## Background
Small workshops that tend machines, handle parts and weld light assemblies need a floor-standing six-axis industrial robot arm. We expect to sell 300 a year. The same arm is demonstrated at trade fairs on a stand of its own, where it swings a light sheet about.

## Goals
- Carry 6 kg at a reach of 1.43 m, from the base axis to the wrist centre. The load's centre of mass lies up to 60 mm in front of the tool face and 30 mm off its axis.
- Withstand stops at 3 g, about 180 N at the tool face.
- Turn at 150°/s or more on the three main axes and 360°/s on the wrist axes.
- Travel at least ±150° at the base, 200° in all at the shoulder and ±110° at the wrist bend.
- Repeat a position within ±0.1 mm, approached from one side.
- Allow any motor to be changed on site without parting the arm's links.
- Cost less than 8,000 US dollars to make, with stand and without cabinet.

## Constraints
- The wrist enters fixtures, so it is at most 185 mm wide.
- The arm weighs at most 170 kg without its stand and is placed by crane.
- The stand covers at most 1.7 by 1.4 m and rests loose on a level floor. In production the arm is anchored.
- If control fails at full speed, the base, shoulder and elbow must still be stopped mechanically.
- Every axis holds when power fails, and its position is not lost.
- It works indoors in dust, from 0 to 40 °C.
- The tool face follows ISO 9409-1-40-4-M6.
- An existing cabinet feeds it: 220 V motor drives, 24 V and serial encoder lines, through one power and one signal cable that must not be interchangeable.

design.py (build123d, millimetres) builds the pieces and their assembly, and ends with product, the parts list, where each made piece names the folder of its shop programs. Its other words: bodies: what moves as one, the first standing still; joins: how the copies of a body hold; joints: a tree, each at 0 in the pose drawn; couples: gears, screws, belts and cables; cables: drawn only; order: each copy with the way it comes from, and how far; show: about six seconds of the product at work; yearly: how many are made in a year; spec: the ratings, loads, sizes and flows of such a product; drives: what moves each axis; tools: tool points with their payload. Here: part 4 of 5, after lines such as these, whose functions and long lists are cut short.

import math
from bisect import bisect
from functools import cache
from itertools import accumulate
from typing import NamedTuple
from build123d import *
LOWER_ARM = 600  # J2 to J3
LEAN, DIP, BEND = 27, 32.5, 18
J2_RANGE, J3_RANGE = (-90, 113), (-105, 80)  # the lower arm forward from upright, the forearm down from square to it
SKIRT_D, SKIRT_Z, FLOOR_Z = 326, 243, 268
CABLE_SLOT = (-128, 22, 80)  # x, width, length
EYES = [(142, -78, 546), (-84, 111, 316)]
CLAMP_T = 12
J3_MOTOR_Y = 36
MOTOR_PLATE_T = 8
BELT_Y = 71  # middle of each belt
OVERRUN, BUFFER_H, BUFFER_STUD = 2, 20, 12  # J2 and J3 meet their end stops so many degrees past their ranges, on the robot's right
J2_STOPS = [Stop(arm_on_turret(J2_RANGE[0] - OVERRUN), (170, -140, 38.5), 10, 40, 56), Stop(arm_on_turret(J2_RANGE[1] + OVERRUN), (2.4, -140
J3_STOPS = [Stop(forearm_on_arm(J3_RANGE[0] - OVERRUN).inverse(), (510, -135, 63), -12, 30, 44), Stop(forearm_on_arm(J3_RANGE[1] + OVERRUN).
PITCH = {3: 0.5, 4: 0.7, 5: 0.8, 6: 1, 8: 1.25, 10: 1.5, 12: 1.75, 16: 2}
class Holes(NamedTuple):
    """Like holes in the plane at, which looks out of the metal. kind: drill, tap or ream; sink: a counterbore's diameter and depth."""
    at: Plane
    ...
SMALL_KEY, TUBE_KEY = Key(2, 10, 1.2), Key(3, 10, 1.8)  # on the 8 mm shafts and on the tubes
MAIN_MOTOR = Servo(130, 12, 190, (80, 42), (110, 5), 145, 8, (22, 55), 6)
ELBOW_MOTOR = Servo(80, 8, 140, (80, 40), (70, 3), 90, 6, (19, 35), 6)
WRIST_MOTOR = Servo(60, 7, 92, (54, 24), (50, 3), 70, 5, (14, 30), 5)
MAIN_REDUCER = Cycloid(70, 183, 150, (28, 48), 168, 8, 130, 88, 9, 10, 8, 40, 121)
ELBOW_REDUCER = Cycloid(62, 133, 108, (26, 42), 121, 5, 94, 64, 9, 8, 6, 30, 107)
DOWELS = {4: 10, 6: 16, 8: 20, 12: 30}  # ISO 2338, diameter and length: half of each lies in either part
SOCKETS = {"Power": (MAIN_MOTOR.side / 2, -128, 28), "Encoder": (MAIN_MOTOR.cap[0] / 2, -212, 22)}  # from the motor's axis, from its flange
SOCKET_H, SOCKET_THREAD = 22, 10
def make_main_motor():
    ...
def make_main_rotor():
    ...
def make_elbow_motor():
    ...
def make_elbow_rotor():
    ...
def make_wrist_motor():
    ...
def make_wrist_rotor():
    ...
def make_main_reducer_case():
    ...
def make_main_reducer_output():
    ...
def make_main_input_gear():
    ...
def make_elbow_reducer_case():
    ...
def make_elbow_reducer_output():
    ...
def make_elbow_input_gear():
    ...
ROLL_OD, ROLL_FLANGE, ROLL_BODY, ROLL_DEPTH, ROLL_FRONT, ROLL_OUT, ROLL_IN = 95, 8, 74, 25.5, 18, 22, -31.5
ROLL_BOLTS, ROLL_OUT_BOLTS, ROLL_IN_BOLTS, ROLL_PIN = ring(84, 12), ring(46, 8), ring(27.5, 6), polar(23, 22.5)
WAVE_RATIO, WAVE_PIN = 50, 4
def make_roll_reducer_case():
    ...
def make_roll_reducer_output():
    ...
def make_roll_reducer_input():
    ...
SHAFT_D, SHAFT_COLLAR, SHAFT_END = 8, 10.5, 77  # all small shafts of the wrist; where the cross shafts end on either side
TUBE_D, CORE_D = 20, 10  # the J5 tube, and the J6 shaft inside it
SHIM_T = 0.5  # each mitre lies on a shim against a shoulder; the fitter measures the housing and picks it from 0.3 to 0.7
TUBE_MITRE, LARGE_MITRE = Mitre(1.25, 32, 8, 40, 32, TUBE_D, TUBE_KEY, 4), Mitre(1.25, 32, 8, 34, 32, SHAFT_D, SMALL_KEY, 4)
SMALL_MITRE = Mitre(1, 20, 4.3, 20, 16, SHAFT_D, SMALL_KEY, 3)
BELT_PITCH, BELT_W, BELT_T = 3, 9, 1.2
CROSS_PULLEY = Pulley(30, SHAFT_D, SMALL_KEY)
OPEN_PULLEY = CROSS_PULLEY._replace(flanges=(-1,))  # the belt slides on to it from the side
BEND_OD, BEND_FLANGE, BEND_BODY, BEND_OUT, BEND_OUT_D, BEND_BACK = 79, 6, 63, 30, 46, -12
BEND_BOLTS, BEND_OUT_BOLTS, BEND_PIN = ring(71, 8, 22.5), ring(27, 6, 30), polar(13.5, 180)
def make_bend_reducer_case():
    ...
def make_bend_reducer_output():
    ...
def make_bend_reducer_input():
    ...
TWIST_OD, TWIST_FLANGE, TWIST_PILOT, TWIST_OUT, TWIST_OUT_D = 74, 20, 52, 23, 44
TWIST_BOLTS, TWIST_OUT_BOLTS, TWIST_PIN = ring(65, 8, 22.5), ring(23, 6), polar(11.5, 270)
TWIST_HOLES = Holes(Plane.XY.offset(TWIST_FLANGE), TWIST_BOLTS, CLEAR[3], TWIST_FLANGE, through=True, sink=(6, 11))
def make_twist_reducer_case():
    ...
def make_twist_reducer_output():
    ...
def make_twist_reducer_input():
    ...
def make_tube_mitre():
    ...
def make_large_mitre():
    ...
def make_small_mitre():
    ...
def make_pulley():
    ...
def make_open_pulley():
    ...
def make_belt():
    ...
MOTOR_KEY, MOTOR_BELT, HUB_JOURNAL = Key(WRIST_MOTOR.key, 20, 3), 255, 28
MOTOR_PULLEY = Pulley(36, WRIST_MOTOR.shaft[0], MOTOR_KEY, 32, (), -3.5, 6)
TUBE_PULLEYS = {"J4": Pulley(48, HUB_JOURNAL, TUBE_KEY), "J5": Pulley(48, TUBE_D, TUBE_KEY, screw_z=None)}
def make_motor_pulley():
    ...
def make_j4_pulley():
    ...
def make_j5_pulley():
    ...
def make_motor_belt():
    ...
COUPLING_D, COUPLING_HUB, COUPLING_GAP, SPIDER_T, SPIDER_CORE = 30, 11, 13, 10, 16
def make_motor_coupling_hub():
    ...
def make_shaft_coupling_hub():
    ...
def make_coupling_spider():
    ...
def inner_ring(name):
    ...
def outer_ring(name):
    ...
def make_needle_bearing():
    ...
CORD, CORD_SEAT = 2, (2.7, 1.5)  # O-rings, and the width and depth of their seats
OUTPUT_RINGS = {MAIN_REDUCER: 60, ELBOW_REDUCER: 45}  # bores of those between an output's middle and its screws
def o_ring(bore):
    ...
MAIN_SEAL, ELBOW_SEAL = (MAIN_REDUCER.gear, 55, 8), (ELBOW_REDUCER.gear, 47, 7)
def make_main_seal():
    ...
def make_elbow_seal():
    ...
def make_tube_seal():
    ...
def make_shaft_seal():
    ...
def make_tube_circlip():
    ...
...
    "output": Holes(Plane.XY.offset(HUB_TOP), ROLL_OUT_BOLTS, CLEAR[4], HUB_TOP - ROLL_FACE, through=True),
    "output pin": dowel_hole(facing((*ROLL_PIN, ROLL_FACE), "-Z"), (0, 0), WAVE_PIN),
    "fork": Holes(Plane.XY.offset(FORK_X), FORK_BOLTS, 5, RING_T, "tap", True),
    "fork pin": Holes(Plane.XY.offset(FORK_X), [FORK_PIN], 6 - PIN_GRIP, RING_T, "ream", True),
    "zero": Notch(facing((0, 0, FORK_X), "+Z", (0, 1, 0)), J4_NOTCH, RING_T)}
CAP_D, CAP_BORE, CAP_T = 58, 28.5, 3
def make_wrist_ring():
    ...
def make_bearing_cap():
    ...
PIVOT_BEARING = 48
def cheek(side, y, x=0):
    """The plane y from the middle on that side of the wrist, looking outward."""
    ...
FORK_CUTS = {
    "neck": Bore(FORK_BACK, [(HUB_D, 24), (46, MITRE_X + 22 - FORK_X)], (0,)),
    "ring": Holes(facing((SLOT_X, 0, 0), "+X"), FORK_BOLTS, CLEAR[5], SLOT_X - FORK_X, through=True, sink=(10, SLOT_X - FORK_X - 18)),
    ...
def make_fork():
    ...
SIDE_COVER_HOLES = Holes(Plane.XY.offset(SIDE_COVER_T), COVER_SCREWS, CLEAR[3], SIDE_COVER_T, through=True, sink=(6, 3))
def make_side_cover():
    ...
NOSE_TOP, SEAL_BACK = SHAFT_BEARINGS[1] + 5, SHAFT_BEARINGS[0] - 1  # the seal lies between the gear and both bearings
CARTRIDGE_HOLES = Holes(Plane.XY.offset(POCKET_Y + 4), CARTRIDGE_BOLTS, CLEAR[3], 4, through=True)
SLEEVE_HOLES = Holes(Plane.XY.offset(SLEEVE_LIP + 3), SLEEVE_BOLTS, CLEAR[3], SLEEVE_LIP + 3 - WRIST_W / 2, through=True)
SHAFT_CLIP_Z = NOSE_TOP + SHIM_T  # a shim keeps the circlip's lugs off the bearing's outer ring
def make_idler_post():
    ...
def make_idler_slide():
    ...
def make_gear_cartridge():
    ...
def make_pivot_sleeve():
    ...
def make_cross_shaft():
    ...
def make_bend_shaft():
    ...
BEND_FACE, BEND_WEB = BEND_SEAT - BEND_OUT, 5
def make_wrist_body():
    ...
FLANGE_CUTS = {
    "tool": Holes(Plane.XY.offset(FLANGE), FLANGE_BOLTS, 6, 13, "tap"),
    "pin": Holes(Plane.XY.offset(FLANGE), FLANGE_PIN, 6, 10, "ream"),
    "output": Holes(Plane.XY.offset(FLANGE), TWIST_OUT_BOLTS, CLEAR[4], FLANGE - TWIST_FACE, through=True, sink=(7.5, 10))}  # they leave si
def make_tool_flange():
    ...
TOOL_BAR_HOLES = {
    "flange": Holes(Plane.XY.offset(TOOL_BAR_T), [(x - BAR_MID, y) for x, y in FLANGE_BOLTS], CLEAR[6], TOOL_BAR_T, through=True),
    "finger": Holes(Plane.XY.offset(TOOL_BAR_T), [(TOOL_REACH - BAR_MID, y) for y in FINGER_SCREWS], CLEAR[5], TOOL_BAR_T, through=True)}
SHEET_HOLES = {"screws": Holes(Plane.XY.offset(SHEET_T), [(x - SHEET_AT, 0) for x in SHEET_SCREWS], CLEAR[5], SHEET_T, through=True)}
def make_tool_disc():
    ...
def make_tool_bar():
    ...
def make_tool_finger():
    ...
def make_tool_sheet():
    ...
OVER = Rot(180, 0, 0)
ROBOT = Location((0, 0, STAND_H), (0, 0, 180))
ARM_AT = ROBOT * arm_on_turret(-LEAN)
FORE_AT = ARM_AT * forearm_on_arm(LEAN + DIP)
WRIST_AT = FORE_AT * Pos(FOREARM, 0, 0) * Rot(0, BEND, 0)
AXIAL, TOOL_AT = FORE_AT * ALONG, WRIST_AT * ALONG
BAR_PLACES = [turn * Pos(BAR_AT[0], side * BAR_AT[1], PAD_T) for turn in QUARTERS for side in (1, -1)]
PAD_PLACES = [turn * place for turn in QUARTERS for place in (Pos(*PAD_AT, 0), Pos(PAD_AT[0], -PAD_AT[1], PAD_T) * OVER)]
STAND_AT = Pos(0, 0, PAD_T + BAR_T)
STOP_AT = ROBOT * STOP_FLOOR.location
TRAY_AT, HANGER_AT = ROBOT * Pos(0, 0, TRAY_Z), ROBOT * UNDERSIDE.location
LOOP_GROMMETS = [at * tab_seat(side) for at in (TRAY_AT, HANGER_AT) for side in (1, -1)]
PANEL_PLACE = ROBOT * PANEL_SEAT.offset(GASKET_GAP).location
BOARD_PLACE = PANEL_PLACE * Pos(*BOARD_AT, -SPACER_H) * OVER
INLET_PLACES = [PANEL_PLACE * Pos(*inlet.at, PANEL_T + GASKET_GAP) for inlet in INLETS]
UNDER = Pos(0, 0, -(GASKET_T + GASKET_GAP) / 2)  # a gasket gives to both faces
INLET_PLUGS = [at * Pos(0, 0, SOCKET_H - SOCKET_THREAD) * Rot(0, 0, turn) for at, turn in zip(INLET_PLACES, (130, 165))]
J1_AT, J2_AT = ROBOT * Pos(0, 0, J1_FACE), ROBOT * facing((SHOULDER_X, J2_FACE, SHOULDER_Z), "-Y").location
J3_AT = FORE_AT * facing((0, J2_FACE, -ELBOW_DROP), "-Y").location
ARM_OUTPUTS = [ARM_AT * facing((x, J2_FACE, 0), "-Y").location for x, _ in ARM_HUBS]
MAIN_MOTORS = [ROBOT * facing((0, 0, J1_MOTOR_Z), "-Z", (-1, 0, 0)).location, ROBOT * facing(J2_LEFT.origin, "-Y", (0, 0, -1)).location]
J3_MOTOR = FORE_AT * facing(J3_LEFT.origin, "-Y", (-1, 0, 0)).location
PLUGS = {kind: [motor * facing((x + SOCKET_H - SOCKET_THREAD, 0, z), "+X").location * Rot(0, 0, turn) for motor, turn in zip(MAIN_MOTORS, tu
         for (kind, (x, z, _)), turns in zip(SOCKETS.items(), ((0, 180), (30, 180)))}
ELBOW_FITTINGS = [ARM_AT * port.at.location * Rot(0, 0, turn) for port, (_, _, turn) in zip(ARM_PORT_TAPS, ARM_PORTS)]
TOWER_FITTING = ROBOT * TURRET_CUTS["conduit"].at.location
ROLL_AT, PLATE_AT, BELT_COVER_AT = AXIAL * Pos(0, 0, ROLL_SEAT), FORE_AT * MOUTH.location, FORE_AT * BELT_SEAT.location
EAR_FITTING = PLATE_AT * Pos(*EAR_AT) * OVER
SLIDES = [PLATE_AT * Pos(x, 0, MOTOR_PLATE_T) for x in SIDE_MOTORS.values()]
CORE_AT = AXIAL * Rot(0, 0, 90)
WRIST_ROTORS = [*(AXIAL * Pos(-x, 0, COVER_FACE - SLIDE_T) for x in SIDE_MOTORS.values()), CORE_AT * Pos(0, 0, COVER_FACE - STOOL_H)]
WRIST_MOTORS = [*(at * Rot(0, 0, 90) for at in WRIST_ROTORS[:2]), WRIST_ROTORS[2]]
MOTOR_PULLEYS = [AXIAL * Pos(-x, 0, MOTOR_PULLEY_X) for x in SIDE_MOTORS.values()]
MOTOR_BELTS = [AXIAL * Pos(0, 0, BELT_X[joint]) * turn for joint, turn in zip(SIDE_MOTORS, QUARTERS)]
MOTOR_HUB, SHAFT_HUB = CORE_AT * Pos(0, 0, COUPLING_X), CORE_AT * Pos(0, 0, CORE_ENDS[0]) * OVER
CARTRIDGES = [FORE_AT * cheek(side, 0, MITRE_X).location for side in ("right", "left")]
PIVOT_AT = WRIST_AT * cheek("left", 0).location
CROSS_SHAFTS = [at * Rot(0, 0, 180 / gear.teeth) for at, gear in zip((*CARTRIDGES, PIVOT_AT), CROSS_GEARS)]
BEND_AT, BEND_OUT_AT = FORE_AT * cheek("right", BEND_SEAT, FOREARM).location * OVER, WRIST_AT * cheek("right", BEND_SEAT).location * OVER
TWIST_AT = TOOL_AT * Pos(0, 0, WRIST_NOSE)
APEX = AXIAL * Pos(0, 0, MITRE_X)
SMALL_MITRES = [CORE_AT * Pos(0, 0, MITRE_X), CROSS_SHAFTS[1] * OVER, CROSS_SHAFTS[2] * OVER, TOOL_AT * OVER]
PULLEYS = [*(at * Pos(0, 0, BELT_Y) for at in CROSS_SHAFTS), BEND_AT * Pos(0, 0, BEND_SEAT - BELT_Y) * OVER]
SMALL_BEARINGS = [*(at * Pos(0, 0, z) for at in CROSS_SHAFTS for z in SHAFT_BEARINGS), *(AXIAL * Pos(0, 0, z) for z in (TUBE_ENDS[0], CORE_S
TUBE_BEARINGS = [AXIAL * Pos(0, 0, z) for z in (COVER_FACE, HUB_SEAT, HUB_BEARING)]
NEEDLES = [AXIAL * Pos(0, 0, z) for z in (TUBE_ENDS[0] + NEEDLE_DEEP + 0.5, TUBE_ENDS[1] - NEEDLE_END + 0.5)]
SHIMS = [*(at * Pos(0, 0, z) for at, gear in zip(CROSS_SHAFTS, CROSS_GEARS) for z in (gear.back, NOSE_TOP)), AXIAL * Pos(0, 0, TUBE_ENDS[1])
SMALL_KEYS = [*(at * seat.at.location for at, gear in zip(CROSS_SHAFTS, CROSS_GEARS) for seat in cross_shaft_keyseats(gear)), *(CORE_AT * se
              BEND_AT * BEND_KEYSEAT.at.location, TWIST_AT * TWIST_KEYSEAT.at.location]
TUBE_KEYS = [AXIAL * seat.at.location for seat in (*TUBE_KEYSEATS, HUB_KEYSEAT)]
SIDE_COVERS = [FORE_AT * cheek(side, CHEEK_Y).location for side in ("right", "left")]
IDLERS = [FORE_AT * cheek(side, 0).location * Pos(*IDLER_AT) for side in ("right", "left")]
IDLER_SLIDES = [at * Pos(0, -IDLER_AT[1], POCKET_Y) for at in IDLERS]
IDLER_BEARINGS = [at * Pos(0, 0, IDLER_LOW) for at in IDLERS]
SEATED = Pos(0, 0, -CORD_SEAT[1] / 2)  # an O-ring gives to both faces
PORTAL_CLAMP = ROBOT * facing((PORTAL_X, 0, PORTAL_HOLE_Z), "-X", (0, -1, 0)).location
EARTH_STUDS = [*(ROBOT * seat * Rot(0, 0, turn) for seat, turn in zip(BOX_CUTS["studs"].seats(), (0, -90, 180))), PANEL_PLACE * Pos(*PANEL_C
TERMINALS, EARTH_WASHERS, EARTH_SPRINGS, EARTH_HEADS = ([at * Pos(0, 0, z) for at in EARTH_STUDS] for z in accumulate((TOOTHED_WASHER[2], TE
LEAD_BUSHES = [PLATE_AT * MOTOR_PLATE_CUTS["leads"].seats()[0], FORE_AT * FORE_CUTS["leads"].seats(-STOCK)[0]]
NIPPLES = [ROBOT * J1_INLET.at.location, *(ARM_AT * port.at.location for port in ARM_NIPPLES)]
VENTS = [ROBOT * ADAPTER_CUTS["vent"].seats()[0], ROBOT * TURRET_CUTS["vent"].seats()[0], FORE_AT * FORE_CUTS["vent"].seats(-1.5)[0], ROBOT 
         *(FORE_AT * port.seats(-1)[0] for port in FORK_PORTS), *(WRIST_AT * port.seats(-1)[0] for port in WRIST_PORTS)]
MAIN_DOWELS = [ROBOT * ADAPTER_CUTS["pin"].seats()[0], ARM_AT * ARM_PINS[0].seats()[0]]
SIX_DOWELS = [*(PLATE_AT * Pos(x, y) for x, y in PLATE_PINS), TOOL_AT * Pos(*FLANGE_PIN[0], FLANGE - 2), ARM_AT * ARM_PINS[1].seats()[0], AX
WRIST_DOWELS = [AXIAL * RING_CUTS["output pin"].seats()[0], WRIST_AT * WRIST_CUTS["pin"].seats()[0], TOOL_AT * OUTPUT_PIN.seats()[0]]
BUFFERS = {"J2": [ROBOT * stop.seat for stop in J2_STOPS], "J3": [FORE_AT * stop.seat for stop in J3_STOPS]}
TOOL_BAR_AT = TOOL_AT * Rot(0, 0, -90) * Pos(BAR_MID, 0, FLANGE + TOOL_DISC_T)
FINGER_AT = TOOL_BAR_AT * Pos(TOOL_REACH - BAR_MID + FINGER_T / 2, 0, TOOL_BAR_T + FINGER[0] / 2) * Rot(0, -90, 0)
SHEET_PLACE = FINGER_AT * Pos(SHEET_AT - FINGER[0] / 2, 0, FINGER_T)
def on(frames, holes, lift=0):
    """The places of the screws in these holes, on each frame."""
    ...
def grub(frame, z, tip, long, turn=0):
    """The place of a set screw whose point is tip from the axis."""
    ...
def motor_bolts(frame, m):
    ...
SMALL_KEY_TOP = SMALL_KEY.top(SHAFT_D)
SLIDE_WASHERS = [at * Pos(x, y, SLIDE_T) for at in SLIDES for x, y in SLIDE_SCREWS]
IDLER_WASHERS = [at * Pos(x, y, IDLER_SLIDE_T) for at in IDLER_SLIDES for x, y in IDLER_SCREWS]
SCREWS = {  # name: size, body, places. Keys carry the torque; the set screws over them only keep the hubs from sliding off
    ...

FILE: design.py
    "Motor plate screw": ("ISO4762 M6x20", "forearm", [PLATE_AT * Pos(x, y, MOTOR_PLATE_T) for x, y in PLATE_SCREWS]),
    "Belt cover screw": ("ISO7380 M4x10", "forearm", on(BELT_COVER_AT, BELT_COVER_HOLES["screws"])),
    "Side motor screw": ("ISO4762 M5x12", "forearm", [at for motor in WRIST_MOTORS[:2] for at in motor_bolts(motor, WRIST_MOTOR)]),
    "Slide screw": ("ISO4762 M5x16", "forearm", [at * Pos(0, 0, WASHERS[5][2]) for at in SLIDE_WASHERS]),
    "J6 motor screw": ("ISO4762 M5x75", "forearm", motor_bolts(WRIST_MOTORS[2], WRIST_MOTOR)),
    **{f"{joint} motor pulley screw": ("ISO4026 M4x5", f"{joint} rotor", grub(at, MOTOR_PULLEY.screw_z, WRIST_MOTOR.key_top, 5)) for joint, at in zip(SIDE_MOTORS, MOTOR_PULLEYS)},
    "J4 pulley screw": ("ISO4026 M4x5", "J4 tube", grub(AXIAL, BELT_X["J4"], TUBE_KEY.top(HUB_JOURNAL), 5)),
    "Coupling shaft screw": ("ISO4026 M4x8", "J6 shaft", grub(SHAFT_HUB, -COUPLING_HUB / 2, SMALL_KEY_TOP, 8)),
    "Coupling key screw": ("ISO4026 M4x5", "J6 shaft", grub(MOTOR_HUB, -COUPLING_HUB / 2, WRIST_MOTOR.key_top, 5)),
    "Upper cover screw": ("ISO7380 M5x25", "forearm", on(FORE_AT, COVER_CUTS["pillars"])),
    "Lower cover screw": ("ISO4762 M5x20", "forearm", on(FORE_AT, COVER_CUTS["bosses"])),
    "J4 output screw": ("ISO4762 M4x30", "fork", on(AXIAL, RING_CUTS["output"], CAP_T)),
    "Fork screw": ("ISO4762 M5x25", "fork", on(FORE_AT, FORK_CUTS["ring"])),
    "Cartridge screw": ("ISO4762 M3x10", "fork", on(CARTRIDGES, CARTRIDGE_HOLES)),
    "J5 case screw": ("ISO4762 M4x12", "fork", on(FORE_AT, FORK_CUTS["right reducer"], BEND_FLANGE)),
    "Idler screw": ("ISO4762 M4x12", "fork", [at * Pos(0, 0, WASHERS[4][2]) for at in IDLER_WASHERS]),
    "Side cover screw": ("ISO4762 M3x16", "fork", on(SIDE_COVERS, SIDE_COVER_HOLES)),
    "Tube mitre screw": ("ISO4026 M4x4", "J5 tube", grub(APEX, TUBE_MITRE.screw_z, TUBE_KEY.top(TUBE_D), 4)),
    "Large mitre screw": ("ISO4026 M4x10", "J5 cross shaft", grub(CROSS_SHAFTS[0] * OVER, LARGE_MITRE.screw_z, SMALL_KEY_TOP, 10)),
    **{f"{link} mitre screw": ("ISO4026 M3x3", link, grub(at, SMALL_MITRE.screw_z, SMALL_KEY_TOP, 3)) for link, at in zip(("J6 shaft", "J6 cross shaft", "J6 pivot shaft", "J6 input"), SMALL_MITRES)},
    **{f"{link} pulley screw": ("ISO4026 M4x6", link, grub(at, 0, SMALL_KEY_TOP, 6)) for link, at in zip(("J5 cross shaft", "J6 cross shaft", "J6 pivot shaft", "J5 input"), PULLEYS)},
    "J5 output screw": ("ISO4762 M5x12", "wrist", [BEND_OUT_AT * Pos(x, y, BEND_OUT + BEND_WEB) for x, y in BEND_OUT_BOLTS]),
    "Sleeve screw": ("ISO4762 M3x25", "wrist", on(PIVOT_AT, SLEEVE_HOLES)),
    "J6 case screw": ("ISO4762 M3x16", "wrist", on(TWIST_AT, TWIST_HOLES)),
    "J6 output screw": ("ISO4762 M4x16", "flange", on(TOOL_AT, FLANGE_CUTS["output"])),
    "Tool screw": ("ISO4762 M6x30", "flange", on(TOOL_BAR_AT, TOOL_BAR_HOLES["flange"])),
    "Finger screw": ("ISO4762 M5x20", "flange", [TOOL_BAR_AT * Pos(x, y) * OVER for x, y in TOOL_BAR_HOLES["finger"].spots]),
    "Sheet screw": ("ISO7380 M5x12", "flange", on(SHEET_PLACE, SHEET_HOLES["screws"]))}


def screws(name):
    size, _, places = SCREWS[name]
    return [place * make_screw(size) for place in places]


def at_each(places, piece):
    return [place * piece for place in places]


# ================================================================ the harness. A station is (body, point, heading)
def via(link, frame, *points):
    """Stations of a free run, which take their headings from their neighbours."""
    return [(link, (frame * Pos(*point)).position, None) for point in points]


def bent(link, radius, *places):
    """Stations along straight legs from place to place, with the corners rounded."""
    points = [place.position for place in places]
    legs = [(b - a).normalized() for a, b in zip(points, points[1:])]
    out = [(link, points[0], legs[0])]
    for corner, a, b in zip(points[1:], legs, legs[1:]):
        turn = math.radians(a.get_angle(b))
        start, inward, steps = corner - a * radius * math.tan(turn / 2), (b - a * math.cos(turn)).normalized(), math.ceil(turn / math.radians(35))
        out += [(link, start + (a * math.sin(t) + inward * (1 - math.cos(t))) * radius, a * math.cos(t) + inward * math.sin(t)) for t in (turn * k / steps for k in range(steps + 1))]
    return [*out, (link, points[-1], legs[-1])]


def within(frame, *points):
    return [frame * Pos(*point) for point in points]


def headed(stations):
    points = [point for _, point, _ in stations]
    legs = [(b - a).normalized() if (b - a).length else Vector() for a, b in zip(points, points[1:])]
    return [(link, point, (a + b).normalized() if heading is None else heading) for (link, point, heading), a, b in zip(stations, [legs[0], *legs], [*legs, legs[-1]])]


def against(station):
    link, point, heading = station
    return link, point, -heading


def ahead(station, far):
    _, point, heading = station
    return Pos(point + heading * far)


def between(link, radius, start, route, frame, end):
    """From one station to another by a route: how far it runs straight on, its corners in that frame, and how far it runs straight in."""
    straight, places, last = route
    return bent(link, radius, ahead(start, 0), ahead(start, straight), *within(frame, *places), ahead(end, -last), ahead(end, 0))


def entry(link, frame, z=0):
    """The station on a frame's z axis that heads along it."""
    return link, (frame * Pos(0, 0, z)).position, Plane(frame).z_dir


def span(links, start, route, frame, end):
    """A free length of conduit. Its first half goes with one link, and the rest with the next."""
    stations = between(None, CONDUIT_R, start, route, frame, end)
    return [(links[2 * k >= len(stations)], point, heading) for k, (_, point, heading) in enumerate(stations)]


def carried(stations, twisted=()):
    """A plane at each station of a way that starts level. It looks ahead, and its x is the bundle's up, which turns only on the way to the twisted stations."""
    stations, up, out = headed(stations), Vector(0, 0, 1), []
    for (link, point, heading), (_, last, before) in zip(stations, [stations[0], *stations]):
        if before.get_angle(heading) > 0.01:
            up = up.rotate(Axis((0, 0, 0), before.cross(heading)), before.get_angle(heading))
        if (link, point, heading) in twisted:
            up = up.rotate(Axis((0, 0, 0), heading), BUNDLE_TWIST * (point - last).length)
        out.append((link, Plane(origin=point, x_dir=up, z_dir=heading)))
    return out


def through_elbow(link, n):
    """From the back of the clamp under a fitting to the fitting's mouth."""
    return [entry(link, ELBOW_FITTINGS[n], -CLAMP_T), *bent(link, CONDUIT_BEND, *within(ELBOW_FITTINGS[n], (0, 0, 0), (0, 0, CONDUIT_RISE), (CONDUIT_REACH, 0, CONDUIT_RISE)))]


# The elbow's conduit is 500 from mouth to mouth. Clear of the castings and bent no tighter than CONDUIT_R, J3 takes up 450 of it with the forearm square, and 480 at most
CONDUIT_R = 3 * CONDUIT_D
TOWER_OUT = [entry("turret", TOWER_FITTING, z) for z in (-CLAMP_T, 0, SWIVEL_H / 3, SWIVEL_H)]
ARM_IN, ARM_OUT = [*map(against, through_elbow("lower arm", 0)[::-1])], through_elbow("lower arm", 1)
EAR_IN = [entry("forearm", EAR_FITTING * OVER, -z) for z in (END_ENDS[1], END_SEAT, END_CLAMP, END_ENDS[0])]
# The shoulder's conduit is 590 from mouth to mouth. It arches out from the turret, clear of the arm's hub and the stops. Its leads lie untwisted with J2 about 20 degrees forward of mid-travel
SHOULDER_WAY = [TOWER_OUT[-2], *span(("turret", "lower arm"), TOWER_OUT[-1], (41, [(-49, -286, 284), (88, -345, 273), (169, -278, 377)], 39), ROBOT, ARM_IN[0]), ARM_IN[1]]
ELBOW_WAY = [ARM_OUT[-2], *span(("lower arm", "forearm"), ARM_OUT[-1], (59, [(482, -121, -192), (613, -108, -247)], 16), ARM_AT, EAR_IN[0]), EAR_IN[1]]
ARM_WAY = between("lower arm", CONDUIT_BEND, ARM_IN[-1], (CONDUIT_BEND, [], CONDUIT_BEND), ARM_AT, ARM_OUT[0])
TWISTED, BUNDLE_TWIST = [*SHOULDER_WAY, *ARM_WAY], -0.1
HARNESS = [*TOWER_OUT[:-2], *SHOULDER_WAY, *ARM_IN[2:], *ARM_WAY, *ARM_OUT[1:-2], *ELBOW_WAY, *EAR_IN[2:]]
HARNESS_CLAMPS = [next(plane for _, plane in carried(HARNESS, TWISTED) if plane.origin == point).location for _, point, _ in (TOWER_OUT[0], ARM_IN[-2], ARM_OUT[0], EAR_IN[1])]


if __name__ == "__main__":
    assembly = Compound(children=[
        *at_each(PAD_PLACES, make_stand_pad()),  # Stand pad
        *at_each(BAR_PLACES, make_stand_bar()),  # Stand bar
        STAND_AT * make_stand_plate(),  # Stand plate-1
        *dowels([ROBOT * Pos(x, y) for x, y in FOOT_PINS], 12),  # Foot dowel
        ROBOT * make_base(),  # Base-1
        *at_each([ROBOT * Rot(0, 0, turn) for turn in DRUM_TURNS], make_drum_half()),  # Drum half
        STOP_AT * make_stop_plate(),  # Stop plate-1
        TRAY_AT * make_cable_tray(),  # Cable tray-1
        ROBOT * Rot(0, 0, GUARD_TURN) * make_cable_guard(),  # Cable guard-1
        ROBOT * Pos(0, 0, SHELF_Z) * OVER * make_cable_shelf(),  # Cable shelf-1
        HANGER_AT * make_cable_hanger(),  # Cable hanger-1
        *at_each(LOOP_GROMMETS, make_loop_grommet()),  # Loop grommet
        ROBOT * make_connector_box(),  # Connector box-1
        ROBOT * BOX_CUTS["earth"].seats()[0] * make_gland(),  # Earth gland-1
        *at_each(EARTH_STUDS, make_toothed_washer()),  # Earth toothed washer
        *at_each(TERMINALS, make_ring_terminal()),  # Ring terminal
        *at_each(EARTH_WASHERS, washer(6)),  # Earth washer
        *at_each(EARTH_SPRINGS, make_spring_washer()),  # Earth spring washer
        PORTAL_CLAMP * make_portal_clamp(),  # Portal clamp-1
        PANEL_PLACE * make_connector_panel(),  # Connector panel-1
        PANEL_PLACE * UNDER * make_panel_gasket(),  # Panel gasket-1
        INLET_PLACES[0] * UNDER * flange_gasket(POWER_INLET),  # Socket gasket-1
        INLET_PLACES[0] * flange_socket(POWER_INLET),  # Inlet socket-1
        INLET_PLUGS[0] * angle_plug(POWER_INLET.d),  # Inlet plug-1
        INLET_PLACES[1] * UNDER * flange_gasket(SIGNAL_INLET),  # Signal gasket-1
        INLET_PLACES[1] * flange_socket(SIGNAL_INLET),  # Signal socket-1
        INLET_PLUGS[1] * angle_plug(SIGNAL_INLET.d),  # Signal plug-1
        *at_each([BOARD_PLACE * Pos(x, y, -SPACER_H) for x, y in BOARD_SCREWS], make_board_spacer()),  # Board spacer
        BOARD_PLACE * make_battery_board(),  # Battery board-1
        *at_each([J1_AT, J2_AT], make_main_reducer_case()),  # Main reducer case
        *at_each([J1_AT, ARM_OUTPUTS[0]], make_main_reducer_output()),  # Main reducer output
        *at_each(MAIN_MOTORS, make_main_input_gear()),  # Main input gear
        *at_each(MAIN_MOTORS, make_main_motor()),  # Main motor
        *at_each(MAIN_MOTORS, make_main_rotor()),  # Main rotor
        *at_each([at * Pos(0, 0, MOTOR_WELL) for at in MAIN_MOTORS], make_main_seal()),  # Main seal

        *at_each(PLUGS["Power"], make_power_plug()),  # Power plug
        *at_each(PLUGS["Encoder"], make_encoder_plug()),  # Encoder plug
        *at_each(NIPPLES, make_grease_nipple_nipple()),  # Grease nipple
        *at_each(VENTS, make_grease_plug()),  # Grease plug
        FORE_AT * FORE_CUTS["drain"].seats(-0.5)[0] * make_drain_plug(),  # Drain plug-1
        *dowels(MAIN_DOWELS, MAIN_REDUCER.pin),  # Main dowel
        *at_each(BUFFERS["J2"], make_buffer(J2_STOPS[0].d)),  # J2 buffer
        *at_each(BUFFERS["J3"], make_buffer(J3_STOPS[0].d)),  # J3 buffer
        *at_each([ROBOT * cuts["seal"].at.location * SEATED for cuts in (BASE_CUTS, TURRET_CUTS)], o_ring(MAIN_REDUCER.pilot)),  # Main case ring
        *at_each([at * OVER * SEATED for at in (J1_AT, ARM_OUTPUTS[0])], o_ring(OUTPUT_RINGS[MAIN_REDUCER])),  # Main output ring
        FORE_AT * FORE_CUTS["seal"].at.location * SEATED * o_ring(ELBOW_REDUCER.pilot),  # Elbow case ring-1
        ARM_OUTPUTS[1] * OVER * SEATED * o_ring(OUTPUT_RINGS[ELBOW_REDUCER]),  # Elbow output ring-1
        *at_each(on(ARM_AT, ARM_BOLTS[0]), washer(10)),  # J2 washer
        *at_each(on(ARM_AT, ARM_BOLTS[1]), washer(8)),  # J3 washer
        ROBOT * make_j1_adapter(),  # J1 adapter-1
        ROBOT * Pos(-STOP_PIN_R, 0, SKIRT_Z + STOP_PIN_IN) * make_stop_pin(),  # Stop pin-1
        ROBOT * make_turret(),  # Turret-1
        ROBOT * Pos(CABLE_SLOT[0], 0, SKIRT_Z) * make_slot_clamp(),  # Slot clamp-1
        *at_each([ROBOT * Pos(*at) for at in EYES], make_eye_bolt()),  # Eye bolt
        ARM_AT * make_lower_arm(),  # Lower arm-1
        *at_each(ELBOW_FITTINGS, make_conduit_elbow()),  # Conduit elbow
        TOWER_FITTING * make_conduit_swivel(),  # Conduit swivel-1
        *at_each(HARNESS_CLAMPS[:3], make_port_clamp()),  # Port clamp
        J3_AT * make_elbow_reducer_case(),  # Elbow reducer case-1
        ARM_OUTPUTS[1] * make_elbow_reducer_output(),  # Elbow reducer output-1
        J3_MOTOR * make_elbow_input_gear(),  # Elbow input gear-1
        J3_MOTOR * make_elbow_motor(),  # Elbow motor-1
        J3_MOTOR * make_elbow_rotor(),  # Elbow rotor-1
        J3_MOTOR * Pos(0, 0, J3_MOTOR_Y - J3_FLOOR - ELBOW_SEAL[2]) * make_elbow_seal(),  # Elbow seal-1
        FORE_AT * make_forearm(),  # Forearm-1
        PLATE_AT * make_motor_plate(),  # Motor plate-1
        BELT_COVER_AT * make_belt_cover(),  # Belt cover-1
        *at_each(LEAD_BUSHES, make_lead_bush()),  # Lead bush
        *dowels(SIX_DOWELS, 6),  # Dowel
        *dowels(WRIST_DOWELS, WAVE_PIN),  # Wrist dowel
        *at_each(SLIDES, make_motor_slide()),  # Motor slide
        *at_each(SLIDE_WASHERS, washer(5)),  # Slide washer
        PLATE_AT * Pos(0, 0, MOTOR_PLATE_T) * make_motor_stool(),  # Motor stool-1
        EAR_FITTING * make_conduit_end(),  # Conduit end-1
        HARNESS_CLAMPS[3] * make_ear_clamp(),  # Ear clamp-1
        *at_each([PLATE_AT * Pos(x, y, MOTOR_PLATE_T) for x, y in PILLARS], make_cover_pillar()),  # Cover pillar
        FORE_AT * make_rear_cover(),  # Rear cover-1
        *at_each(WRIST_MOTORS, make_wrist_motor()),  # Wrist motor
        *at_each(WRIST_ROTORS, make_wrist_rotor()),  # Wrist rotor
        *at_each(MOTOR_PULLEYS, make_motor_pulley()),  # Motor pulley
        *at_each(MOTOR_BELTS, make_motor_belt()),  # Motor belt
        AXIAL * Pos(0, 0, BELT_X["J4"]) * make_j4_pulley(),  # J4 pulley-1
        AXIAL * Pos(0, 0, BELT_X["J5"]) * make_j5_pulley(),  # J5 pulley-1
        AXIAL * make_j4_hub(),  # J4 hub-1
        AXIAL * make_j4_tube(),  # J4 tube-1
        AXIAL * make_j4_cup(),  # J4 cup-1
        AXIAL * make_j5_tube(),  # J5 tube-1
        *at_each(TUBE_KEYS, parallel_key(TUBE_KEY)),  # Key
        *at_each(SMALL_KEYS, parallel_key(SMALL_KEY)),  # Small key
        AXIAL * Pos(0, 0, TUBE_SHIM_X) * flat_ring(*TUBE_SHIM),  # Tube shim-1
        AXIAL * Pos(0, 0, TUBE_SHIM_X + SHIM_T) * make_mitre_spacer(),  # Mitre spacer-1
        AXIAL * Pos(0, 0, SEAL_X) * make_tube_seal(),  # Tube seal-1
        *at_each([AXIAL * Pos(0, 0, z) for z in TUBE_CLIPS], make_tube_circlip()),  # Tube circlip
        *at_each(TUBE_BEARINGS, inner_ring("6804")),  # Tube bearing inner
        *at_each(TUBE_BEARINGS, outer_ring("6804")),  # Tube bearing outer
        *at_each(NEEDLES, make_needle_bearing()),  # Needle bearing
        CORE_AT * make_j6_shaft(),  # J6 shaft-1
        MOTOR_HUB * make_motor_coupling_hub(),  # Motor coupling hub-1
        MOTOR_HUB * Pos(0, 0, COUPLING_GAP / 2) * make_coupling_spider(),  # Coupling spider-1
        SHAFT_HUB * make_shaft_coupling_hub(),  # Shaft coupling hub-1
        ROLL_AT * make_roll_reducer_case(),  # Roll reducer case-1
        ROLL_AT * make_roll_reducer_output(),  # Roll reducer output-1
        ROLL_AT * make_roll_reducer_input(),  # Roll reducer input-1
        AXIAL * make_wrist_ring(),  # Wrist ring-1
        AXIAL * Pos(0, 0, HUB_TOP) * make_bearing_cap(),  # Bearing cap-1
        FORE_AT * make_fork(),  # Fork-1
        *at_each(SIDE_COVERS, make_side_cover()),  # Side cover
        *at_each(CARTRIDGES, make_gear_cartridge()),  # Gear cartridge
        CROSS_SHAFTS[0] * make_bend_shaft(),  # Bend shaft-1
        *at_each(CROSS_SHAFTS[1:], make_cross_shaft()),  # Cross shaft
        *at_each([at * Pos(0, 0, SEAL_BACK) * OVER for at in CROSS_SHAFTS], make_shaft_seal()),  # Shaft seal
        *at_each(SHIMS, flat_ring(*SHIM)),  # Shim
        *at_each(SMALL_BEARINGS, inner_ring("688")),  # Shaft bearing inner
        *at_each(SMALL_BEARINGS, outer_ring("688")),  # Shaft bearing outer
        *at_each([at * Pos(0, 0, SHAFT_CLIP_Z) for at in CROSS_SHAFTS], make_shaft_circlip()),  # Shaft circlip
        APEX * make_tube_mitre(),  # Tube mitre-1
        CROSS_SHAFTS[0] * OVER * make_large_mitre(),  # Large mitre-1
        *at_each(SMALL_MITRES, make_small_mitre()),  # Small mitre
        *at_each(PULLEYS[:2], make_pulley()),  # Pulley
        *at_each(PULLEYS[2:], make_open_pulley()),  # Open pulley
        *at_each([FORE_AT * cheek(side, BELT_Y).location for side in ("right", "left")], make_belt()),  # Belt
        *at_each(IDLERS, make_idler_post()),  # Idler post
        *at_each(IDLER_SLIDES, make_idler_slide()),  # Idler slide
        *at_each(IDLER_WASHERS, washer(4)),  # Idler washer
        *at_each(IDLER_BEARINGS, inner_ring("6201")),  # Idler bearing inner
        *at_each(IDLER_BEARINGS, outer_ring("6201")),  # Idler bearing outer
        BEND_AT * make_bend_reducer_case(),  # Bend reducer case-1
        BEND_OUT_AT * make_bend_reducer_output(),  # Bend reducer output-1
        BEND_AT * make_bend_reducer_input(),  # Bend reducer input-1
        WRIST_AT * make_wrist_body(),  # Wrist body-1
        PIVOT_AT * make_pivot_sleeve(),  # Pivot sleeve-1
        PIVOT_AT * Pos(0, 0, PIVOT_BEARING) * inner_ring("6810"),  # Pivot bearing inner-1
        PIVOT_AT * Pos(0, 0, PIVOT_BEARING) * outer_ring("6810"),  # Pivot bearing outer-1
        TWIST_AT * make_twist_reducer_case(),  # Twist reducer case-1
        TWIST_AT * make_twist_reducer_output(),  # Twist reducer output-1
        TWIST_AT * make_twist_reducer_input(),  # Twist reducer input-1
        TOOL_AT * make_tool_flange(),  # Tool flange-1
        TOOL_AT * make_tool_disc(),  # Tool disc-1
        TOOL_BAR_AT * make_tool_bar(),  # Tool bar-1
        FINGER_AT * make_tool_finger(),  # Tool finger-1
        SHEET_PLACE * make_tool_sheet(),  # Tool sheet-1
        *screws("Pad screw"),  # Pad screw
        *screws("Stand screw"),  # Stand screw
        *screws("Anchor screw"),  # Anchor screw
        *screws("Stop screw"),  # Stop screw
        *screws("Tray screw"),  # Tray screw
        *screws("Drum screw"),  # Drum screw
        *screws("Box screw"),  # Box screw
        *screws("Earth screw"),  # Earth screw
        *screws("Panel earth screw"),  # Panel earth screw
        *screws("Panel screw"),  # Panel screw
        *screws("Socket screw"),  # Socket screw
        *screws("Board screw"),  # Board screw
        *screws("J1 case screw"),  # J1 case screw
        *screws("J1 output screw"),  # J1 output screw
        *screws("Turret screw"),  # Turret screw
        *screws("Hanger screw"),  # Hanger screw
        *screws("Stop pin screw"),  # Stop pin screw
        *screws("J1 motor screw"),  # J1 motor screw
        *screws("J1 gear screw"),  # J1 gear screw
        *screws("J2 case screw"),  # J2 case screw
        *screws("J2 motor screw"),  # J2 motor screw
        *screws("J2 gear screw"),  # J2 gear screw
        *screws("J2 output screw"),  # J2 output screw
        *screws("J3 output screw"),  # J3 output screw
        *screws("Conduit screw"),  # Conduit screw
        *screws("Tower port screw"),  # Tower port screw
        *screws("J3 case screw"),  # J3 case screw
        *screws("J3 motor screw"),  # J3 motor screw
        *screws("J3 gear screw"),  # J3 gear screw
        *screws("J4 case screw"),  # J4 case screw
        *screws("Cup screw"),  # Cup screw
        *screws("Dog screw"),  # Dog screw
        *screws("Motor plate screw"),  # Motor plate screw
        *screws("Belt cover screw"),  # Belt cover screw
        *screws("Side motor screw"),  # Side motor screw
        *screws("Slide screw"),  # Slide screw
        *screws("J6 motor screw"),  # J6 motor screw
        *screws("J4 motor pulley screw"),  # J4 motor pulley screw
        *screws("J5 motor pulley screw"),  # J5 motor pulley screw
        *screws("J4 pulley screw"),  # J4 pulley screw
        *screws("Coupling shaft screw"),  # Coupling shaft screw
        *screws("Coupling key screw"),  # Coupling key screw
        *screws("Upper cover screw"),  # Upper cover screw
        *screws("Lower cover screw"),  # Lower cover screw
        *screws("J4 output screw"),  # J4 output screw
        *screws("Fork screw"),  # Fork screw
        *screws("Cartridge screw"),  # Cartridge screw
        *screws("J5 case screw"),  # J5 case screw
        *screws("Idler screw"),  # Idler screw
        *screws("Side cover screw"),  # Side cover screw
        *screws("Tube mitre screw"),  # Tube mitre screw
        *screws("Large mitre screw"),  # Large mitre screw
        *screws("J6 shaft mitre screw"),  # J6 shaft mitre screw
        *screws("J6 cross shaft mitre screw"),  # J6 cross shaft mitre screw
        *screws("J6 pivot shaft mitre screw"),  # J6 pivot shaft mitre screw
        *screws("J6 input mitre screw"),  # J6 input mitre screw
        *screws("J5 cross shaft pulley screw"),  # J5 cross shaft pulley screw
        *screws("J6 cross shaft pulley screw"),  # J6 cross shaft pulley screw
        *screws("J6 pivot shaft pulley screw"),  # J6 pivot shaft pulley screw
        *screws("J5 input pulley screw"),  # J5 input pulley screw
        *screws("J5 output screw"),  # J5 output screw
        *screws("Sleeve screw"),  # Sleeve screw
        *screws("J6 case screw"),  # J6 case screw
        *screws("J6 output screw"),  # J6 output screw
        *screws("Tool screw"),  # Tool screw
        *screws("Finger screw"),  # Finger screw
        *screws("Sheet screw"),  # Sheet screw
    ])


# ================================================================ the product
def spot(frame, *xyz):
    return [round(v, 3) for v in (frame * Pos(*xyz or (0, 0, 0))).position]


def way(frame, *xyz):
    return [round(v, 5) for v in ((frame * Pos(*xyz or (0, 0, 1))).position - frame.position).normalized()]


def some(name, *numbers):
    return [f"{name}-{n}" for n in numbers]


def every(name):
    return some(name, *range(1, len(SCREWS[name][2]) + 1))


def under(joint):
    """The washers of that joint's output screws."""
    return [copy.replace("output screw", "washer") for copy in every(f"{joint} output screw")]


def thread(male, d, start, end, pitch=None):
    return {"male": male, "d": d, "pitch": pitch or PITCH[d], "from": list(start), "to": list(end)}


def tapped(d, spots, z0, z1):
    return [thread(False, d, (x, y, z0), (x, y, z1)) for x, y in spots]


def planned(*features):
    return [thread(False, f.d, spot(at), spot(at, 0, 0, -f.depth), f.pitch) for f in features if isinstance(f, Holes) and f.kind == "tap" for at in f._replace(sink=()).seats()]


def made(name, material, finish, **more):
    return {name: {"folder": name.lower().replace(" ", "_"), "material": material, "finish": finish, **more}}


def bought(name, finish="bright steel", material="steel", grams=None, **more):
    return {"bought": name, "finish": finish, "material": material, **({"grams": grams} if grams else {}), **more}


BLUE, GREY, BLACK = "#0f6fae paint", "#6b6d72 paint", "#1c1c1f paint"
CAST_IRON, CAST_ALLOY, BAR_ALLOY, MILD, SHAFT_STEEL, GEAR_STEEL = "ductile iron", "aluminium A356", "aluminium 6061-T6", "mild steel S235", "steel C45", "alloy steel 42CrMo4"
MAIN_SERVO = "AC servo motor 130 mm, 1.5 kW, 6 N m at 2500 rpm, top 3500, 220 V 6 A, 24 V brake 12 N m, 17-bit absolute encoder, thermal protector"
ELBOW_SERVO = "AC servo motor 80 mm, 750 W, 2.4 N m at 3000 rpm, top 4500, 220 V 4.2 A, 24 V brake 4 N m, 17-bit absolute encoder, thermal protector"
WRIST_SERVO = "AC servo motor 60 mm, 200 W, 0.64 N m at 3000 rpm, top 6000, 220 V 1.6 A, 24 V brake 1.3 N m, 17-bit absolute encoder, thermal protector"
MAIN_UNIT = "cycloidal reducer size 60 with main bearings and input gear, 121 to 1, 600 N m"
ELBOW_UNIT = "cycloidal reducer size 25 with main bearings and input gear, 107 to 1, 245 N m"
ROLL_UNIT = "strain wave reducer, hollow unit 20 with raised output pilot and pin hole, 50 to 1, 25 N m, bore 21"
BEND_UNIT = "strain wave reducer, unit 17 with keyed input shaft and crossed roller bearing, 50 to 1, 16 N m"
TWIST_UNIT = "strain wave reducer, high-torque unit 14 with keyed input shaft and crossed roller bearing, 50 to 1, 7 N m"
PIVOT_UNIT = "thin section ball bearing 6810-2RS, 50 x 65 x 7, sealed on both sides, 6.1 kN"
POWER_INSERT = "shell 42, 40 rear-release crimp contacts, 7 of 25 A and 33 of 13 A, 500 V, earth first, keyed"
SIGNAL_INSERT = "shell 33, 44 rear-release crimp contacts, 5 A 50 V, shielded, keyed"


def mitre(g):
    return bought(f"mitre gear module {g.module}, {g.teeth} teeth, bore {g.bore} with {g.key.wide} mm keyway, hardened", "blackened steel",
                  threads=[thread(False, g.screw, (g.key.top(g.bore), 0, g.screw_z), (g.hub / 2, 0, g.screw_z))])


def pulley(p):
    flanges = ("no flange", "one flange", "two flanges")[len(p.flanges)]
    threads = [] if p.screw_z is None else [thread(False, 4, (p.key.top(p.bore), 0, p.screw_z), (p.d / 2, 0, p.screw_z))]
    return bought(f"timing pulley HTD 3M, {p.teeth} teeth, {p.wide} wide, {flanges}{', one end tapered' * bool(p.nose)}, bore {p.bore} with {p.key.wide} mm keyway", "aluminium", "aluminium 6061", threads=threads)


def coupling_half(bore, key):
    return bought(f"hub of a backlash-free jaw coupling, size 14, bore {bore} with {key.wide} mm keyway", "aluminium", "aluminium 6061",
                  threads=[thread(False, 4, (key.top(bore), 0, -COUPLING_HUB / 2), (COUPLING_D / 2, 0, -COUPLING_HUB / 2))])


def socket(name, inlet, grams):
    return bought(name, "nickel", "aluminium", grams, threads=[thread(True, inlet.d, (0, 0, SOCKET_H - SOCKET_THREAD), (0, 0, SOCKET_H), 1.5)])


def plug(name, d, grams):
    return bought(name, "#2b2d26 paint", "aluminium", grams, threads=[thread(False, d, (0, 0, 0), (0, 0, SOCKET_THREAD), 1.5)])


PIECES = {
    **made("Stand pad", MILD, GREY), **made("Stand bar", MILD, GREY), **made("Stand plate", MILD, GREY),
    **made("Base", CAST_IRON, BLUE), **made("Drum half", "steel DC01", BLACK), **made("Stop plate", "structural steel S355", "blackened steel"),
    **made("Portal clamp", "rubber NBR", "black rubber"), **made("Slot clamp", "rubber NBR", "black rubber"),
    **made("Port clamp", "rubber NBR", "black rubber"), **made("Ear clamp", "rubber NBR", "black rubber"), **made("Idler post", SHAFT_STEEL, "bright steel"),
    **made("Cable tray", "steel DC01", "zinc steel"), **made("Cable guard", "steel DC01", "zinc steel"), **made("Cable shelf", "steel DC01", "zinc steel"),
    **made("Cable hanger", "steel DC01", "zinc steel"), **made("Motor slide", MILD, "blackened steel"), **made("Idler slide", MILD, "blackened steel"),
    **made("Connector box", CAST_ALLOY, BLUE), **made("Connector panel", MILD, BLUE), **made("Battery board", "FR4", "green"), **made("Panel gasket", "rubber NBR", "black rubber"),
    **made("J1 adapter", SHAFT_STEEL, "blackened steel"), **made("Turret", CAST_ALLOY, BLUE), **made("Lower arm", CAST_ALLOY, BLUE),
    **made("Forearm", CAST_ALLOY, BLUE, threads=planned(FORE_CUTS["plate"])), **made("Rear cover", CAST_ALLOY, BLUE), **made("Belt cover", "steel DC01", BLUE),
    **made("Motor plate", BAR_ALLOY, "#3a3836 anodised aluminium"), **made("Motor stool", BAR_ALLOY, "aluminium"),
    **made("Cover pillar", SHAFT_STEEL, "blackened steel", threads=[thread(True, 6, (0, 0, -20), (0, 0, -2.5)), *planned(PILLAR_TAP)]),
    **made("J4 hub", BAR_ALLOY, "aluminium"), **made("J4 tube", BAR_ALLOY, "aluminium"), **made("J4 cup", BAR_ALLOY, "aluminium"), **made("J5 tube", GEAR_STEEL, "bright steel"),
    **made("J6 shaft", "hardened shaft steel", "bright steel"), **made("Mitre spacer", SHAFT_STEEL, "bright steel"),
    **made("Bend shaft", GEAR_STEEL, "bright steel"), **made("Cross shaft", GEAR_STEEL, "bright steel"),
    **made("Wrist ring", SHAFT_STEEL, "blackened steel"), **made("Bearing cap", MILD, "blackened steel"), **made("Fork", CAST_ALLOY, BLUE), **made("Side cover", BAR_ALLOY, BLUE),
    **made("Gear cartridge", BAR_ALLOY, "aluminium"), **made("Pivot sleeve", SHAFT_STEEL, "bright steel"), **made("Wrist body", CAST_ALLOY, BLUE),
    **made("Tool flange", SHAFT_STEEL, "nickel"), **made("Tool disc", MILD, "blackened steel"), **made("Tool bar", MILD, "grey steel"),
    **made("Tool finger", MILD, "grey steel"), **made("Tool sheet", "galvanised steel DX51D", "zinc steel"),
    "Main motor": bought(MAIN_SERVO, BLACK, grams=7400, threads=[thread(True, d, (x + SOCKET_H - SOCKET_THREAD, 0, z), (x + SOCKET_H, 0, z), 1.5) for x, z, d in SOCKETS.values()]),
    "Main rotor": bought(MAIN_SERVO, grams=2300, threads=tapped(6, [(0, 0)], MAIN_MOTOR.shaft[1], MAIN_MOTOR.shaft[1] - 16)),
    "Elbow motor": bought(ELBOW_SERVO, BLACK, grams=2600),
    "Elbow rotor": bought(ELBOW_SERVO, grams=750, threads=tapped(6, [(0, 0)], ELBOW_MOTOR.shaft[1], ELBOW_MOTOR.shaft[1] - 16)),
    "Wrist motor": bought(WRIST_SERVO, BLACK, grams=1050),
    "Wrist rotor": bought(WRIST_SERVO, grams=300),
    "Main reducer case": bought(MAIN_UNIT, "grey steel", grams=4200),
    "Main reducer output": bought(MAIN_UNIT, grams=4700, threads=tapped(MAIN_REDUCER.out_screw, MAIN_REDUCER.out_bolts, 0, -22)),
    "Main input gear": bought(MAIN_UNIT, grams=520),
    "Elbow reducer case": bought(ELBOW_UNIT, "grey steel", grams=1900),
    "Elbow reducer output": bought(ELBOW_UNIT, grams=1900, threads=tapped(ELBOW_REDUCER.out_screw, ELBOW_REDUCER.out_bolts, 0, -22)),
    "Elbow input gear": bought(ELBOW_UNIT, grams=580),
    "Roll reducer case": bought(ROLL_UNIT, "grey steel", grams=938),
    "Roll reducer output": bought(ROLL_UNIT, grams=276, threads=tapped(4, ROLL_OUT_BOLTS, ROLL_OUT, ROLL_OUT - 10)),
    "Roll reducer input": bought(ROLL_UNIT, grams=120, threads=tapped(3, ROLL_IN_BOLTS, ROLL_IN, ROLL_IN + 4.5)),
    "Bend reducer case": bought(BEND_UNIT, "grey steel", grams=400),
    "Bend reducer output": bought(BEND_UNIT, grams=240, threads=tapped(5, BEND_OUT_BOLTS, BEND_OUT, BEND_OUT - 9)),
    "Bend reducer input": bought(BEND_UNIT, grams=38),
    "Twist reducer case": bought(TWIST_UNIT, grams=360),
    "Twist reducer output": bought(TWIST_UNIT, grams=150, threads=tapped(4, TWIST_OUT_BOLTS, TWIST_OUT, TWIST_OUT - 8)),
    "Twist reducer input": bought(TWIST_UNIT, grams=45),
    "Tube mitre": mitre(TUBE_MITRE), "Large mitre": mitre(LARGE_MITRE), "Small mitre": mitre(SMALL_MITRE),
    "Pulley": pulley(CROSS_PULLEY), "Open pulley": pulley(OPEN_PULLEY), "Motor pulley": pulley(MOTOR_PULLEY), **{f"{joint} pulley": pulley(p) for joint, p in TUBE_PULLEYS.items()},
    "Motor coupling hub": coupling_half(WRIST_MOTOR.shaft[0], MOTOR_KEY), "Shaft coupling hub": coupling_half(SHAFT_D, SMALL_KEY),
    "Coupling spider": bought("spider of a backlash-free jaw coupling, size 14, polyurethane 98 Shore A, 12.5 N m", "red plastic", "TPU"),
    "Motor belt": bought(f"timing belt round-tooth 3 mm, 9 wide, endless, {MOTOR_BELT} long, {MOTOR_BELT // BELT_PITCH} teeth", "black rubber", "rubber", 5, flexible=True),
    "Belt": bought("timing belt round-tooth 3 mm, 9 wide, endless, 315 long, 105 teeth", "black rubber", "rubber", 6, flexible=True),
    **{f"{use} bearing {part}": {"bought": f"BEARING {size}"} for use, size in (("Tube", 6804), ("Shaft", 688), ("Idler", 6201)) for part in ("inner", "outer")},
    "Pivot bearing inner": bought(PIVOT_UNIT, grams=20), "Pivot bearing outer": bought(PIVOT_UNIT, grams=32),
    "Needle bearing": bought("drawn cup needle bearing HK1012-2RS, 10 x 14 x 12, sealed and greased", grams=4.6),
    "Shim": bought("shim ring 8 x 11 x 0.5, hardened steel"), "Tube shim": bought("shim ring 20 x 28 x 0.5, steel, DIN 988"),
    "Earth toothed washer": bought("toothed lock washer M6, DIN 6798 A, 6.4 x 11 x 0.7", "zinc steel"),
    "Earth spring washer": bought("spring lock washer M6, DIN 127 B, 6.1 x 11.8 x 1.6", "zinc steel"),
    **{f"{joint} buffer": bought(f"polyurethane stop buffer {stops[0].d} x {BUFFER_H} on a steel foot with an M8 x {BUFFER_STUD} stud", "black rubber", "TPU", grams,
                                 threads=[thread(True, 8, (0, 0, -BUFFER_STUD), (0, 0, 0))]) for joint, stops, grams in (("J2", J2_STOPS, 52), ("J3", J3_STOPS, 32))},
    **{f"{size} {place} ring": {"bought": f"ORING {bore}x{CORD}"} for size, r in (("Main", MAIN_REDUCER), ("Elbow", ELBOW_REDUCER)) for place, bore in (("case", r.pilot), ("output", OUTPUT_RINGS[r]))},
    **{f"{use} washer": {"bought": f"ISO7089 M{size}"} for use, size in (("Earth", 6), ("J2", 10), ("J3", 8), ("Slide", 5), ("Idler", 4))},
    "Ring terminal": bought("insulated earth lug for an M6 stud and 4 to 6 mm2 wire", "tin", "copper, tinned", 2),
    "Stop pin": bought("pull dowel 16 m6 x 40 with M8 inside thread, hardened, ISO 8735", material="bearing steel", threads=tapped(8, [(0, 0)], 0, -STOP_PIN_THREAD)),
    "Main seal": bought("rotary shaft seal 40 x 55 x 8, type A, nbr", "black rubber", "rubber", 20),
    "Elbow seal": bought("rotary shaft seal 30 x 47 x 7, type A, nbr", "black rubber", "rubber", 15),
    "Tube seal": bought("rotary shaft seal 20 x 28 x 4, type A, fkm", "black rubber", "rubber", 3),
    "Shaft seal": bought("rotary shaft seal 12 x 20 x 4, type A, fkm", "black rubber", "rubber", 2),
    "Tube circlip": bought("shaft circlip DIN 471 20 x 1.2, groove 19 x 1.3", "blackened spring steel", "spring steel", flexible=True),
    "Shaft circlip": bought("shaft circlip DIN 471 8 x 0.8, groove 7.6 x 0.9", "blackened spring steel", "spring steel", flexible=True),
    **{name: bought(f"parallel key DIN 6885 A {key.wide} x {key.wide} x {key.long}") for name, key in (("Key", TUBE_KEY), ("Small key", SMALL_KEY))},
    **{name: {"bought": f"ISO2338 {d}x{DOWELS[d]}"} for name, d in (("Wrist dowel", WAVE_PIN), ("Dowel", 6), ("Main dowel", MAIN_REDUCER.pin), ("Foot dowel", 12))},
    "Eye bolt": bought("eye bolt DIN580 M12, 340 kg, steel C15E, zinc-plated", "zinc steel", grams=163, threads=[thread(True, 12, (0, 0, -20.5), (0, 0, 0))]),

    "Grease plug": bought("taper screw plug DIN906 M10x1, steel, hexagon socket 5", "blackened steel", threads=[thread(True, 10, (0, 0, 0), (0, 0, -8), 1)]),
    "Drain plug": bought("taper screw plug DIN909 M20x1.5, steel, hexagon 17", "blackened steel", threads=[thread(True, DRAIN_D, (0, 0, 0), (0, 0, -DRAIN_THREAD), 1.5)]),
    "Grease nipple": bought("grease nipple M10x1, DIN 71412 A, straight", "zinc steel", "zinc steel", 6.1, threads=[thread(True, GREASE_NIPPLE_D, (0, 0, -GREASE_NIPPLE_DEEP), (0, 0, 0), 1)]),
    **{name: bought(f"flat gasket for a {inlet.side} mm flange socket, nbr", "black rubber", "rubber", 2) for name, inlet in zip(("Socket gasket", "Signal gasket"), INLETS)},
    "Lead bush": bought("push-in cable bush for a 20 mm hole, bore 17, 14 long, nbr", "black rubber", "rubber", 2),
    "Board spacer": bought("spacer sleeve 3.2 x 6 x 7, nylon", "white plastic", "PA6"),
    "Earth gland": {"bought": "GLAND M16", "finish": "black plastic"},
    "Conduit elbow": bought("flanged conduit elbow for 34 mm corrugated conduit, polyamide", "black plastic", "PA6", 55),
    "Conduit swivel": bought("straight flanged conduit fitting for 34 mm corrugated conduit, which turns in its retaining ring, polyamide", "black plastic", "PA6", 25),
    "Conduit end": bought("straight conduit fitting M32x1.5 for 34 mm corrugated conduit, with a seat for a strain-relief insert, polyamide", "black plastic", "PA6", 30,
                          threads=[thread(True, END_THREAD, (0, 0, 0), (0, 0, END_ENDS[0]), 1.5)]),
    "Loop grommet": bought("cable grommet for a 28 mm hole in 3 mm sheet, bore 24.5, nbr", "black rubber", "rubber", 2),
    "Power plug": plug("round right-angle plug, 7 pins, 23 A 500 V, keyed", SOCKETS["Power"][2], 90),
    "Encoder plug": plug("round right-angle plug, 9 pins, shielded, keyed", SOCKETS["Encoder"][2], 55),
    "Inlet plug": {**plug(f"round right-angle plug, {POWER_INSERT}", POWER_INLET.d, 230), "finish": "nickel"},
    "Signal plug": {**plug(f"round right-angle plug, {SIGNAL_INSERT}", SIGNAL_INLET.d, 140), "finish": "nickel"},
    "Inlet socket": socket(f"round flange socket, {POWER_INSERT}", POWER_INLET, 110), "Signal socket": socket(f"round flange socket, {SIGNAL_INSERT}", SIGNAL_INLET, 70),
    **{name: {"bought": size, "finish": "blackened steel"} for name, (size, _, _) in SCREWS.items()}}

SHAFTS, CROSS_PULLEYS = ("Bend shaft-1", "Cross shaft-1", "Cross shaft-2"), ("Pulley-1", "Pulley-2", "Open pulley-1", "Open pulley-2")
HOUSINGS = ("Gear cartridge-1", "Gear cartridge-2", "Pivot sleeve-1")
BODIES = {
    "stand": ["Stand plate-1", "Base-1", "Main reducer case-1"],
    "turret": ["Turret-1", "J1 adapter-1", "Stop pin-1", "Main reducer output-1", "Main reducer case-2", "Conduit swivel-1", "Slot clamp-1", "Main case ring-2", "Main output ring-1",
               "Main dowel-1", "Cable hanger-1", *some("Loop grommet", 3, 4), "Port clamp-1", *some("Grease plug", 1, 2, 4),
               *[copy for name in ("Main motor", "Main seal", "Power plug", "Encoder plug", "Eye bolt", "J2 buffer") for copy in some(name, 1, 2)]],
    "lower arm": ["Lower arm-1", "Main reducer output-2", "Elbow reducer output-1", *some("Conduit elbow", 1, 2), *some("Port clamp", 2, 3), *some("Grease nipple", 2, 3), "Main output ring-2", "Elbow output ring-1",
                  "Main dowel-2", "Dowel-4", *under("J2"), *under("J3")],
    "forearm": ["Forearm-1", "Elbow reducer case-1", "Elbow motor-1", "Elbow seal-1", "Motor plate-1", "Motor stool-1", "Conduit end-1", "Ear clamp-1", "Rear cover-1", "Belt cover-1", "Roll reducer case-1",
                "Tube bearing outer-1", "Elbow case ring-1", "Grease plug-3", "Drain plug-1", *some("Wrist motor", 1, 2, 3), *some("Slide washer", *range(1, 9)),
                *[copy for name in ("Lead bush", "Dowel", "Cover pillar", "Motor slide", "Motor belt", "J3 buffer") for copy in some(name, 1, 2)]],
    "fork": ["Fork-1", "Roll reducer output-1", "Wrist ring-1", "Bearing cap-1", "Tube bearing outer-3", "Tube seal-1", "Bend reducer case-1", "Pivot bearing outer-1", "Wrist dowel-1", "Dowel-5",
             *some("Grease plug", 5, 6), *some("Shaft bearing outer", 1, 2, 3, 4), *some("Idler washer", 1, 2, 3, 4),
             *[copy for name in ("Side cover", "Gear cartridge", "Shaft seal", "Belt", "Idler slide", "Idler post", "Idler bearing inner") for copy in some(name, 1, 2)]],
    "J5 idler": ["Idler bearing outer-1"], "J6 idler": ["Idler bearing outer-2"],
    "wrist": ["Wrist body-1", "Bend reducer output-1", "Pivot sleeve-1", "Pivot bearing inner-1", "Twist reducer case-1", "Shaft seal-3", "Wrist dowel-2",
              *some("Shaft bearing outer", 5, 6), *some("Grease plug", 7, 8)],
    "flange": ["Tool flange-1", "Twist reducer output-1", "Wrist dowel-3", "Dowel-3", "Tool disc-1", "Tool bar-1", "Tool finger-1", "Tool sheet-1"],
    "J1 rotor": ["Main rotor-1", "Main input gear-1"], "J2 rotor": ["Main rotor-2", "Main input gear-2"], "J3 rotor": ["Elbow rotor-1", "Elbow input gear-1"],
    "J4 rotor": ["Wrist rotor-1", "Motor pulley-1"], "J5 rotor": ["Wrist rotor-2", "Motor pulley-2"],
    "J4 tube": ["J4 tube-1", "J4 hub-1", "J4 pulley-1", "Key-3", "J4 cup-1", "Roll reducer input-1", "Tube bearing outer-2"],
    "J5 tube": ["J5 tube-1", "J5 pulley-1", "Tube mitre-1", "Tube shim-1", "Mitre spacer-1", *some("Key", 1, 2), *some("Tube circlip", 1, 2, 3, 4, 5), *some("Tube bearing inner", 1, 2, 3),
                *some("Needle bearing", 1, 2), *some("Shaft bearing outer", 7, 8)],
    "J6 shaft": ["J6 shaft-1", "Shaft coupling hub-1", "Coupling spider-1", "Motor coupling hub-1", "Wrist rotor-3", "Small mitre-1", "Shim-7", *some("Small key", 7, 8), *some("Shaft bearing inner", 7, 8)],
    **{link: [SHAFTS[k - 1], CROSS_PULLEYS[k - 1], gear, f"Shaft circlip-{k}", *[copy for name in ("Shaft bearing inner", "Shim", "Small key") for copy in some(name, 2 * k - 1, 2 * k)]]
       for k, link, gear in ((1, "J5 cross shaft", "Large mitre-1"), (2, "J6 cross shaft", "Small mitre-2"), (3, "J6 pivot shaft", "Small mitre-3"))},
    "J5 input": ["Bend reducer input-1", "Small key-9", "Open pulley-2"], "J6 input": ["Twist reducer input-1", "Small key-10", "Small mitre-4", "Shim-8"]}
for screw_name, (_, link, _) in SCREWS.items():
    BODIES[link] += every(screw_name)


def hinge(name, parent, child, frame, span=None):
    return {"name": name, "type": "hinge", "on": parent, "moves": child, "at": spot(frame), "axis": way(frame), **({"range": span} if span else {})}


def spinning(name, parent, frame):
    return hinge(name, parent, name, frame)


ACROSS = Rot(-90, 0, 0)  # positive turns dip the link
ELBOW_POSE = LEAN + DIP  # how far the forearm is folded from square to the lower arm
JOINTS = [
    hinge("J1", "stand", "turret", ROBOT, [-170, 170]),
    hinge("J2", "turret", "lower arm", ARM_AT * ACROSS, [LEAN + end for end in J2_RANGE]),  # on this stand a dipped wrist meets the floor before the forward stop
    hinge("J3", "lower arm", "forearm", ARM_AT * Pos(LOWER_ARM, 0, 0) * ACROSS, [end - ELBOW_POSE for end in J3_RANGE]),
    hinge("J4", "forearm", "fork", AXIAL, [-180, 180]),
    hinge("J5", "fork", "wrist", WRIST_AT * ACROSS, [-130 - BEND, 130 - BEND]),
    hinge("J6", "wrist", "flange", TOOL_AT, [-360, 360]),
    spinning("J1 rotor", "turret", MAIN_MOTORS[0]), spinning("J2 rotor", "turret", MAIN_MOTORS[1]), spinning("J3 rotor", "forearm", J3_MOTOR),
    spinning("J4 tube", "forearm", AXIAL), spinning("J4 rotor", "forearm", WRIST_ROTORS[0]),
    spinning("J5 input", "fork", BEND_AT), spinning("J5 cross shaft", "fork", CROSS_SHAFTS[0] * OVER), spinning("J5 tube", "fork", AXIAL), spinning("J5 rotor", "forearm", WRIST_ROTORS[1]),
    spinning("J6 input", "wrist", TOOL_AT), spinning("J6 pivot shaft", "wrist", PIVOT_AT), spinning("J6 cross shaft", "fork", CROSS_SHAFTS[1]), spinning("J6 shaft", "fork", AXIAL),
    spinning("J5 idler", "fork", IDLERS[0]), spinning("J6 idler", "fork", IDLERS[1])]


def couple(follower, driver, ratio, *between, **more):
    return {"follows": follower, "drive": driver, **({"ratio": ratio} if ratio else {}), "between": list(between), **more}
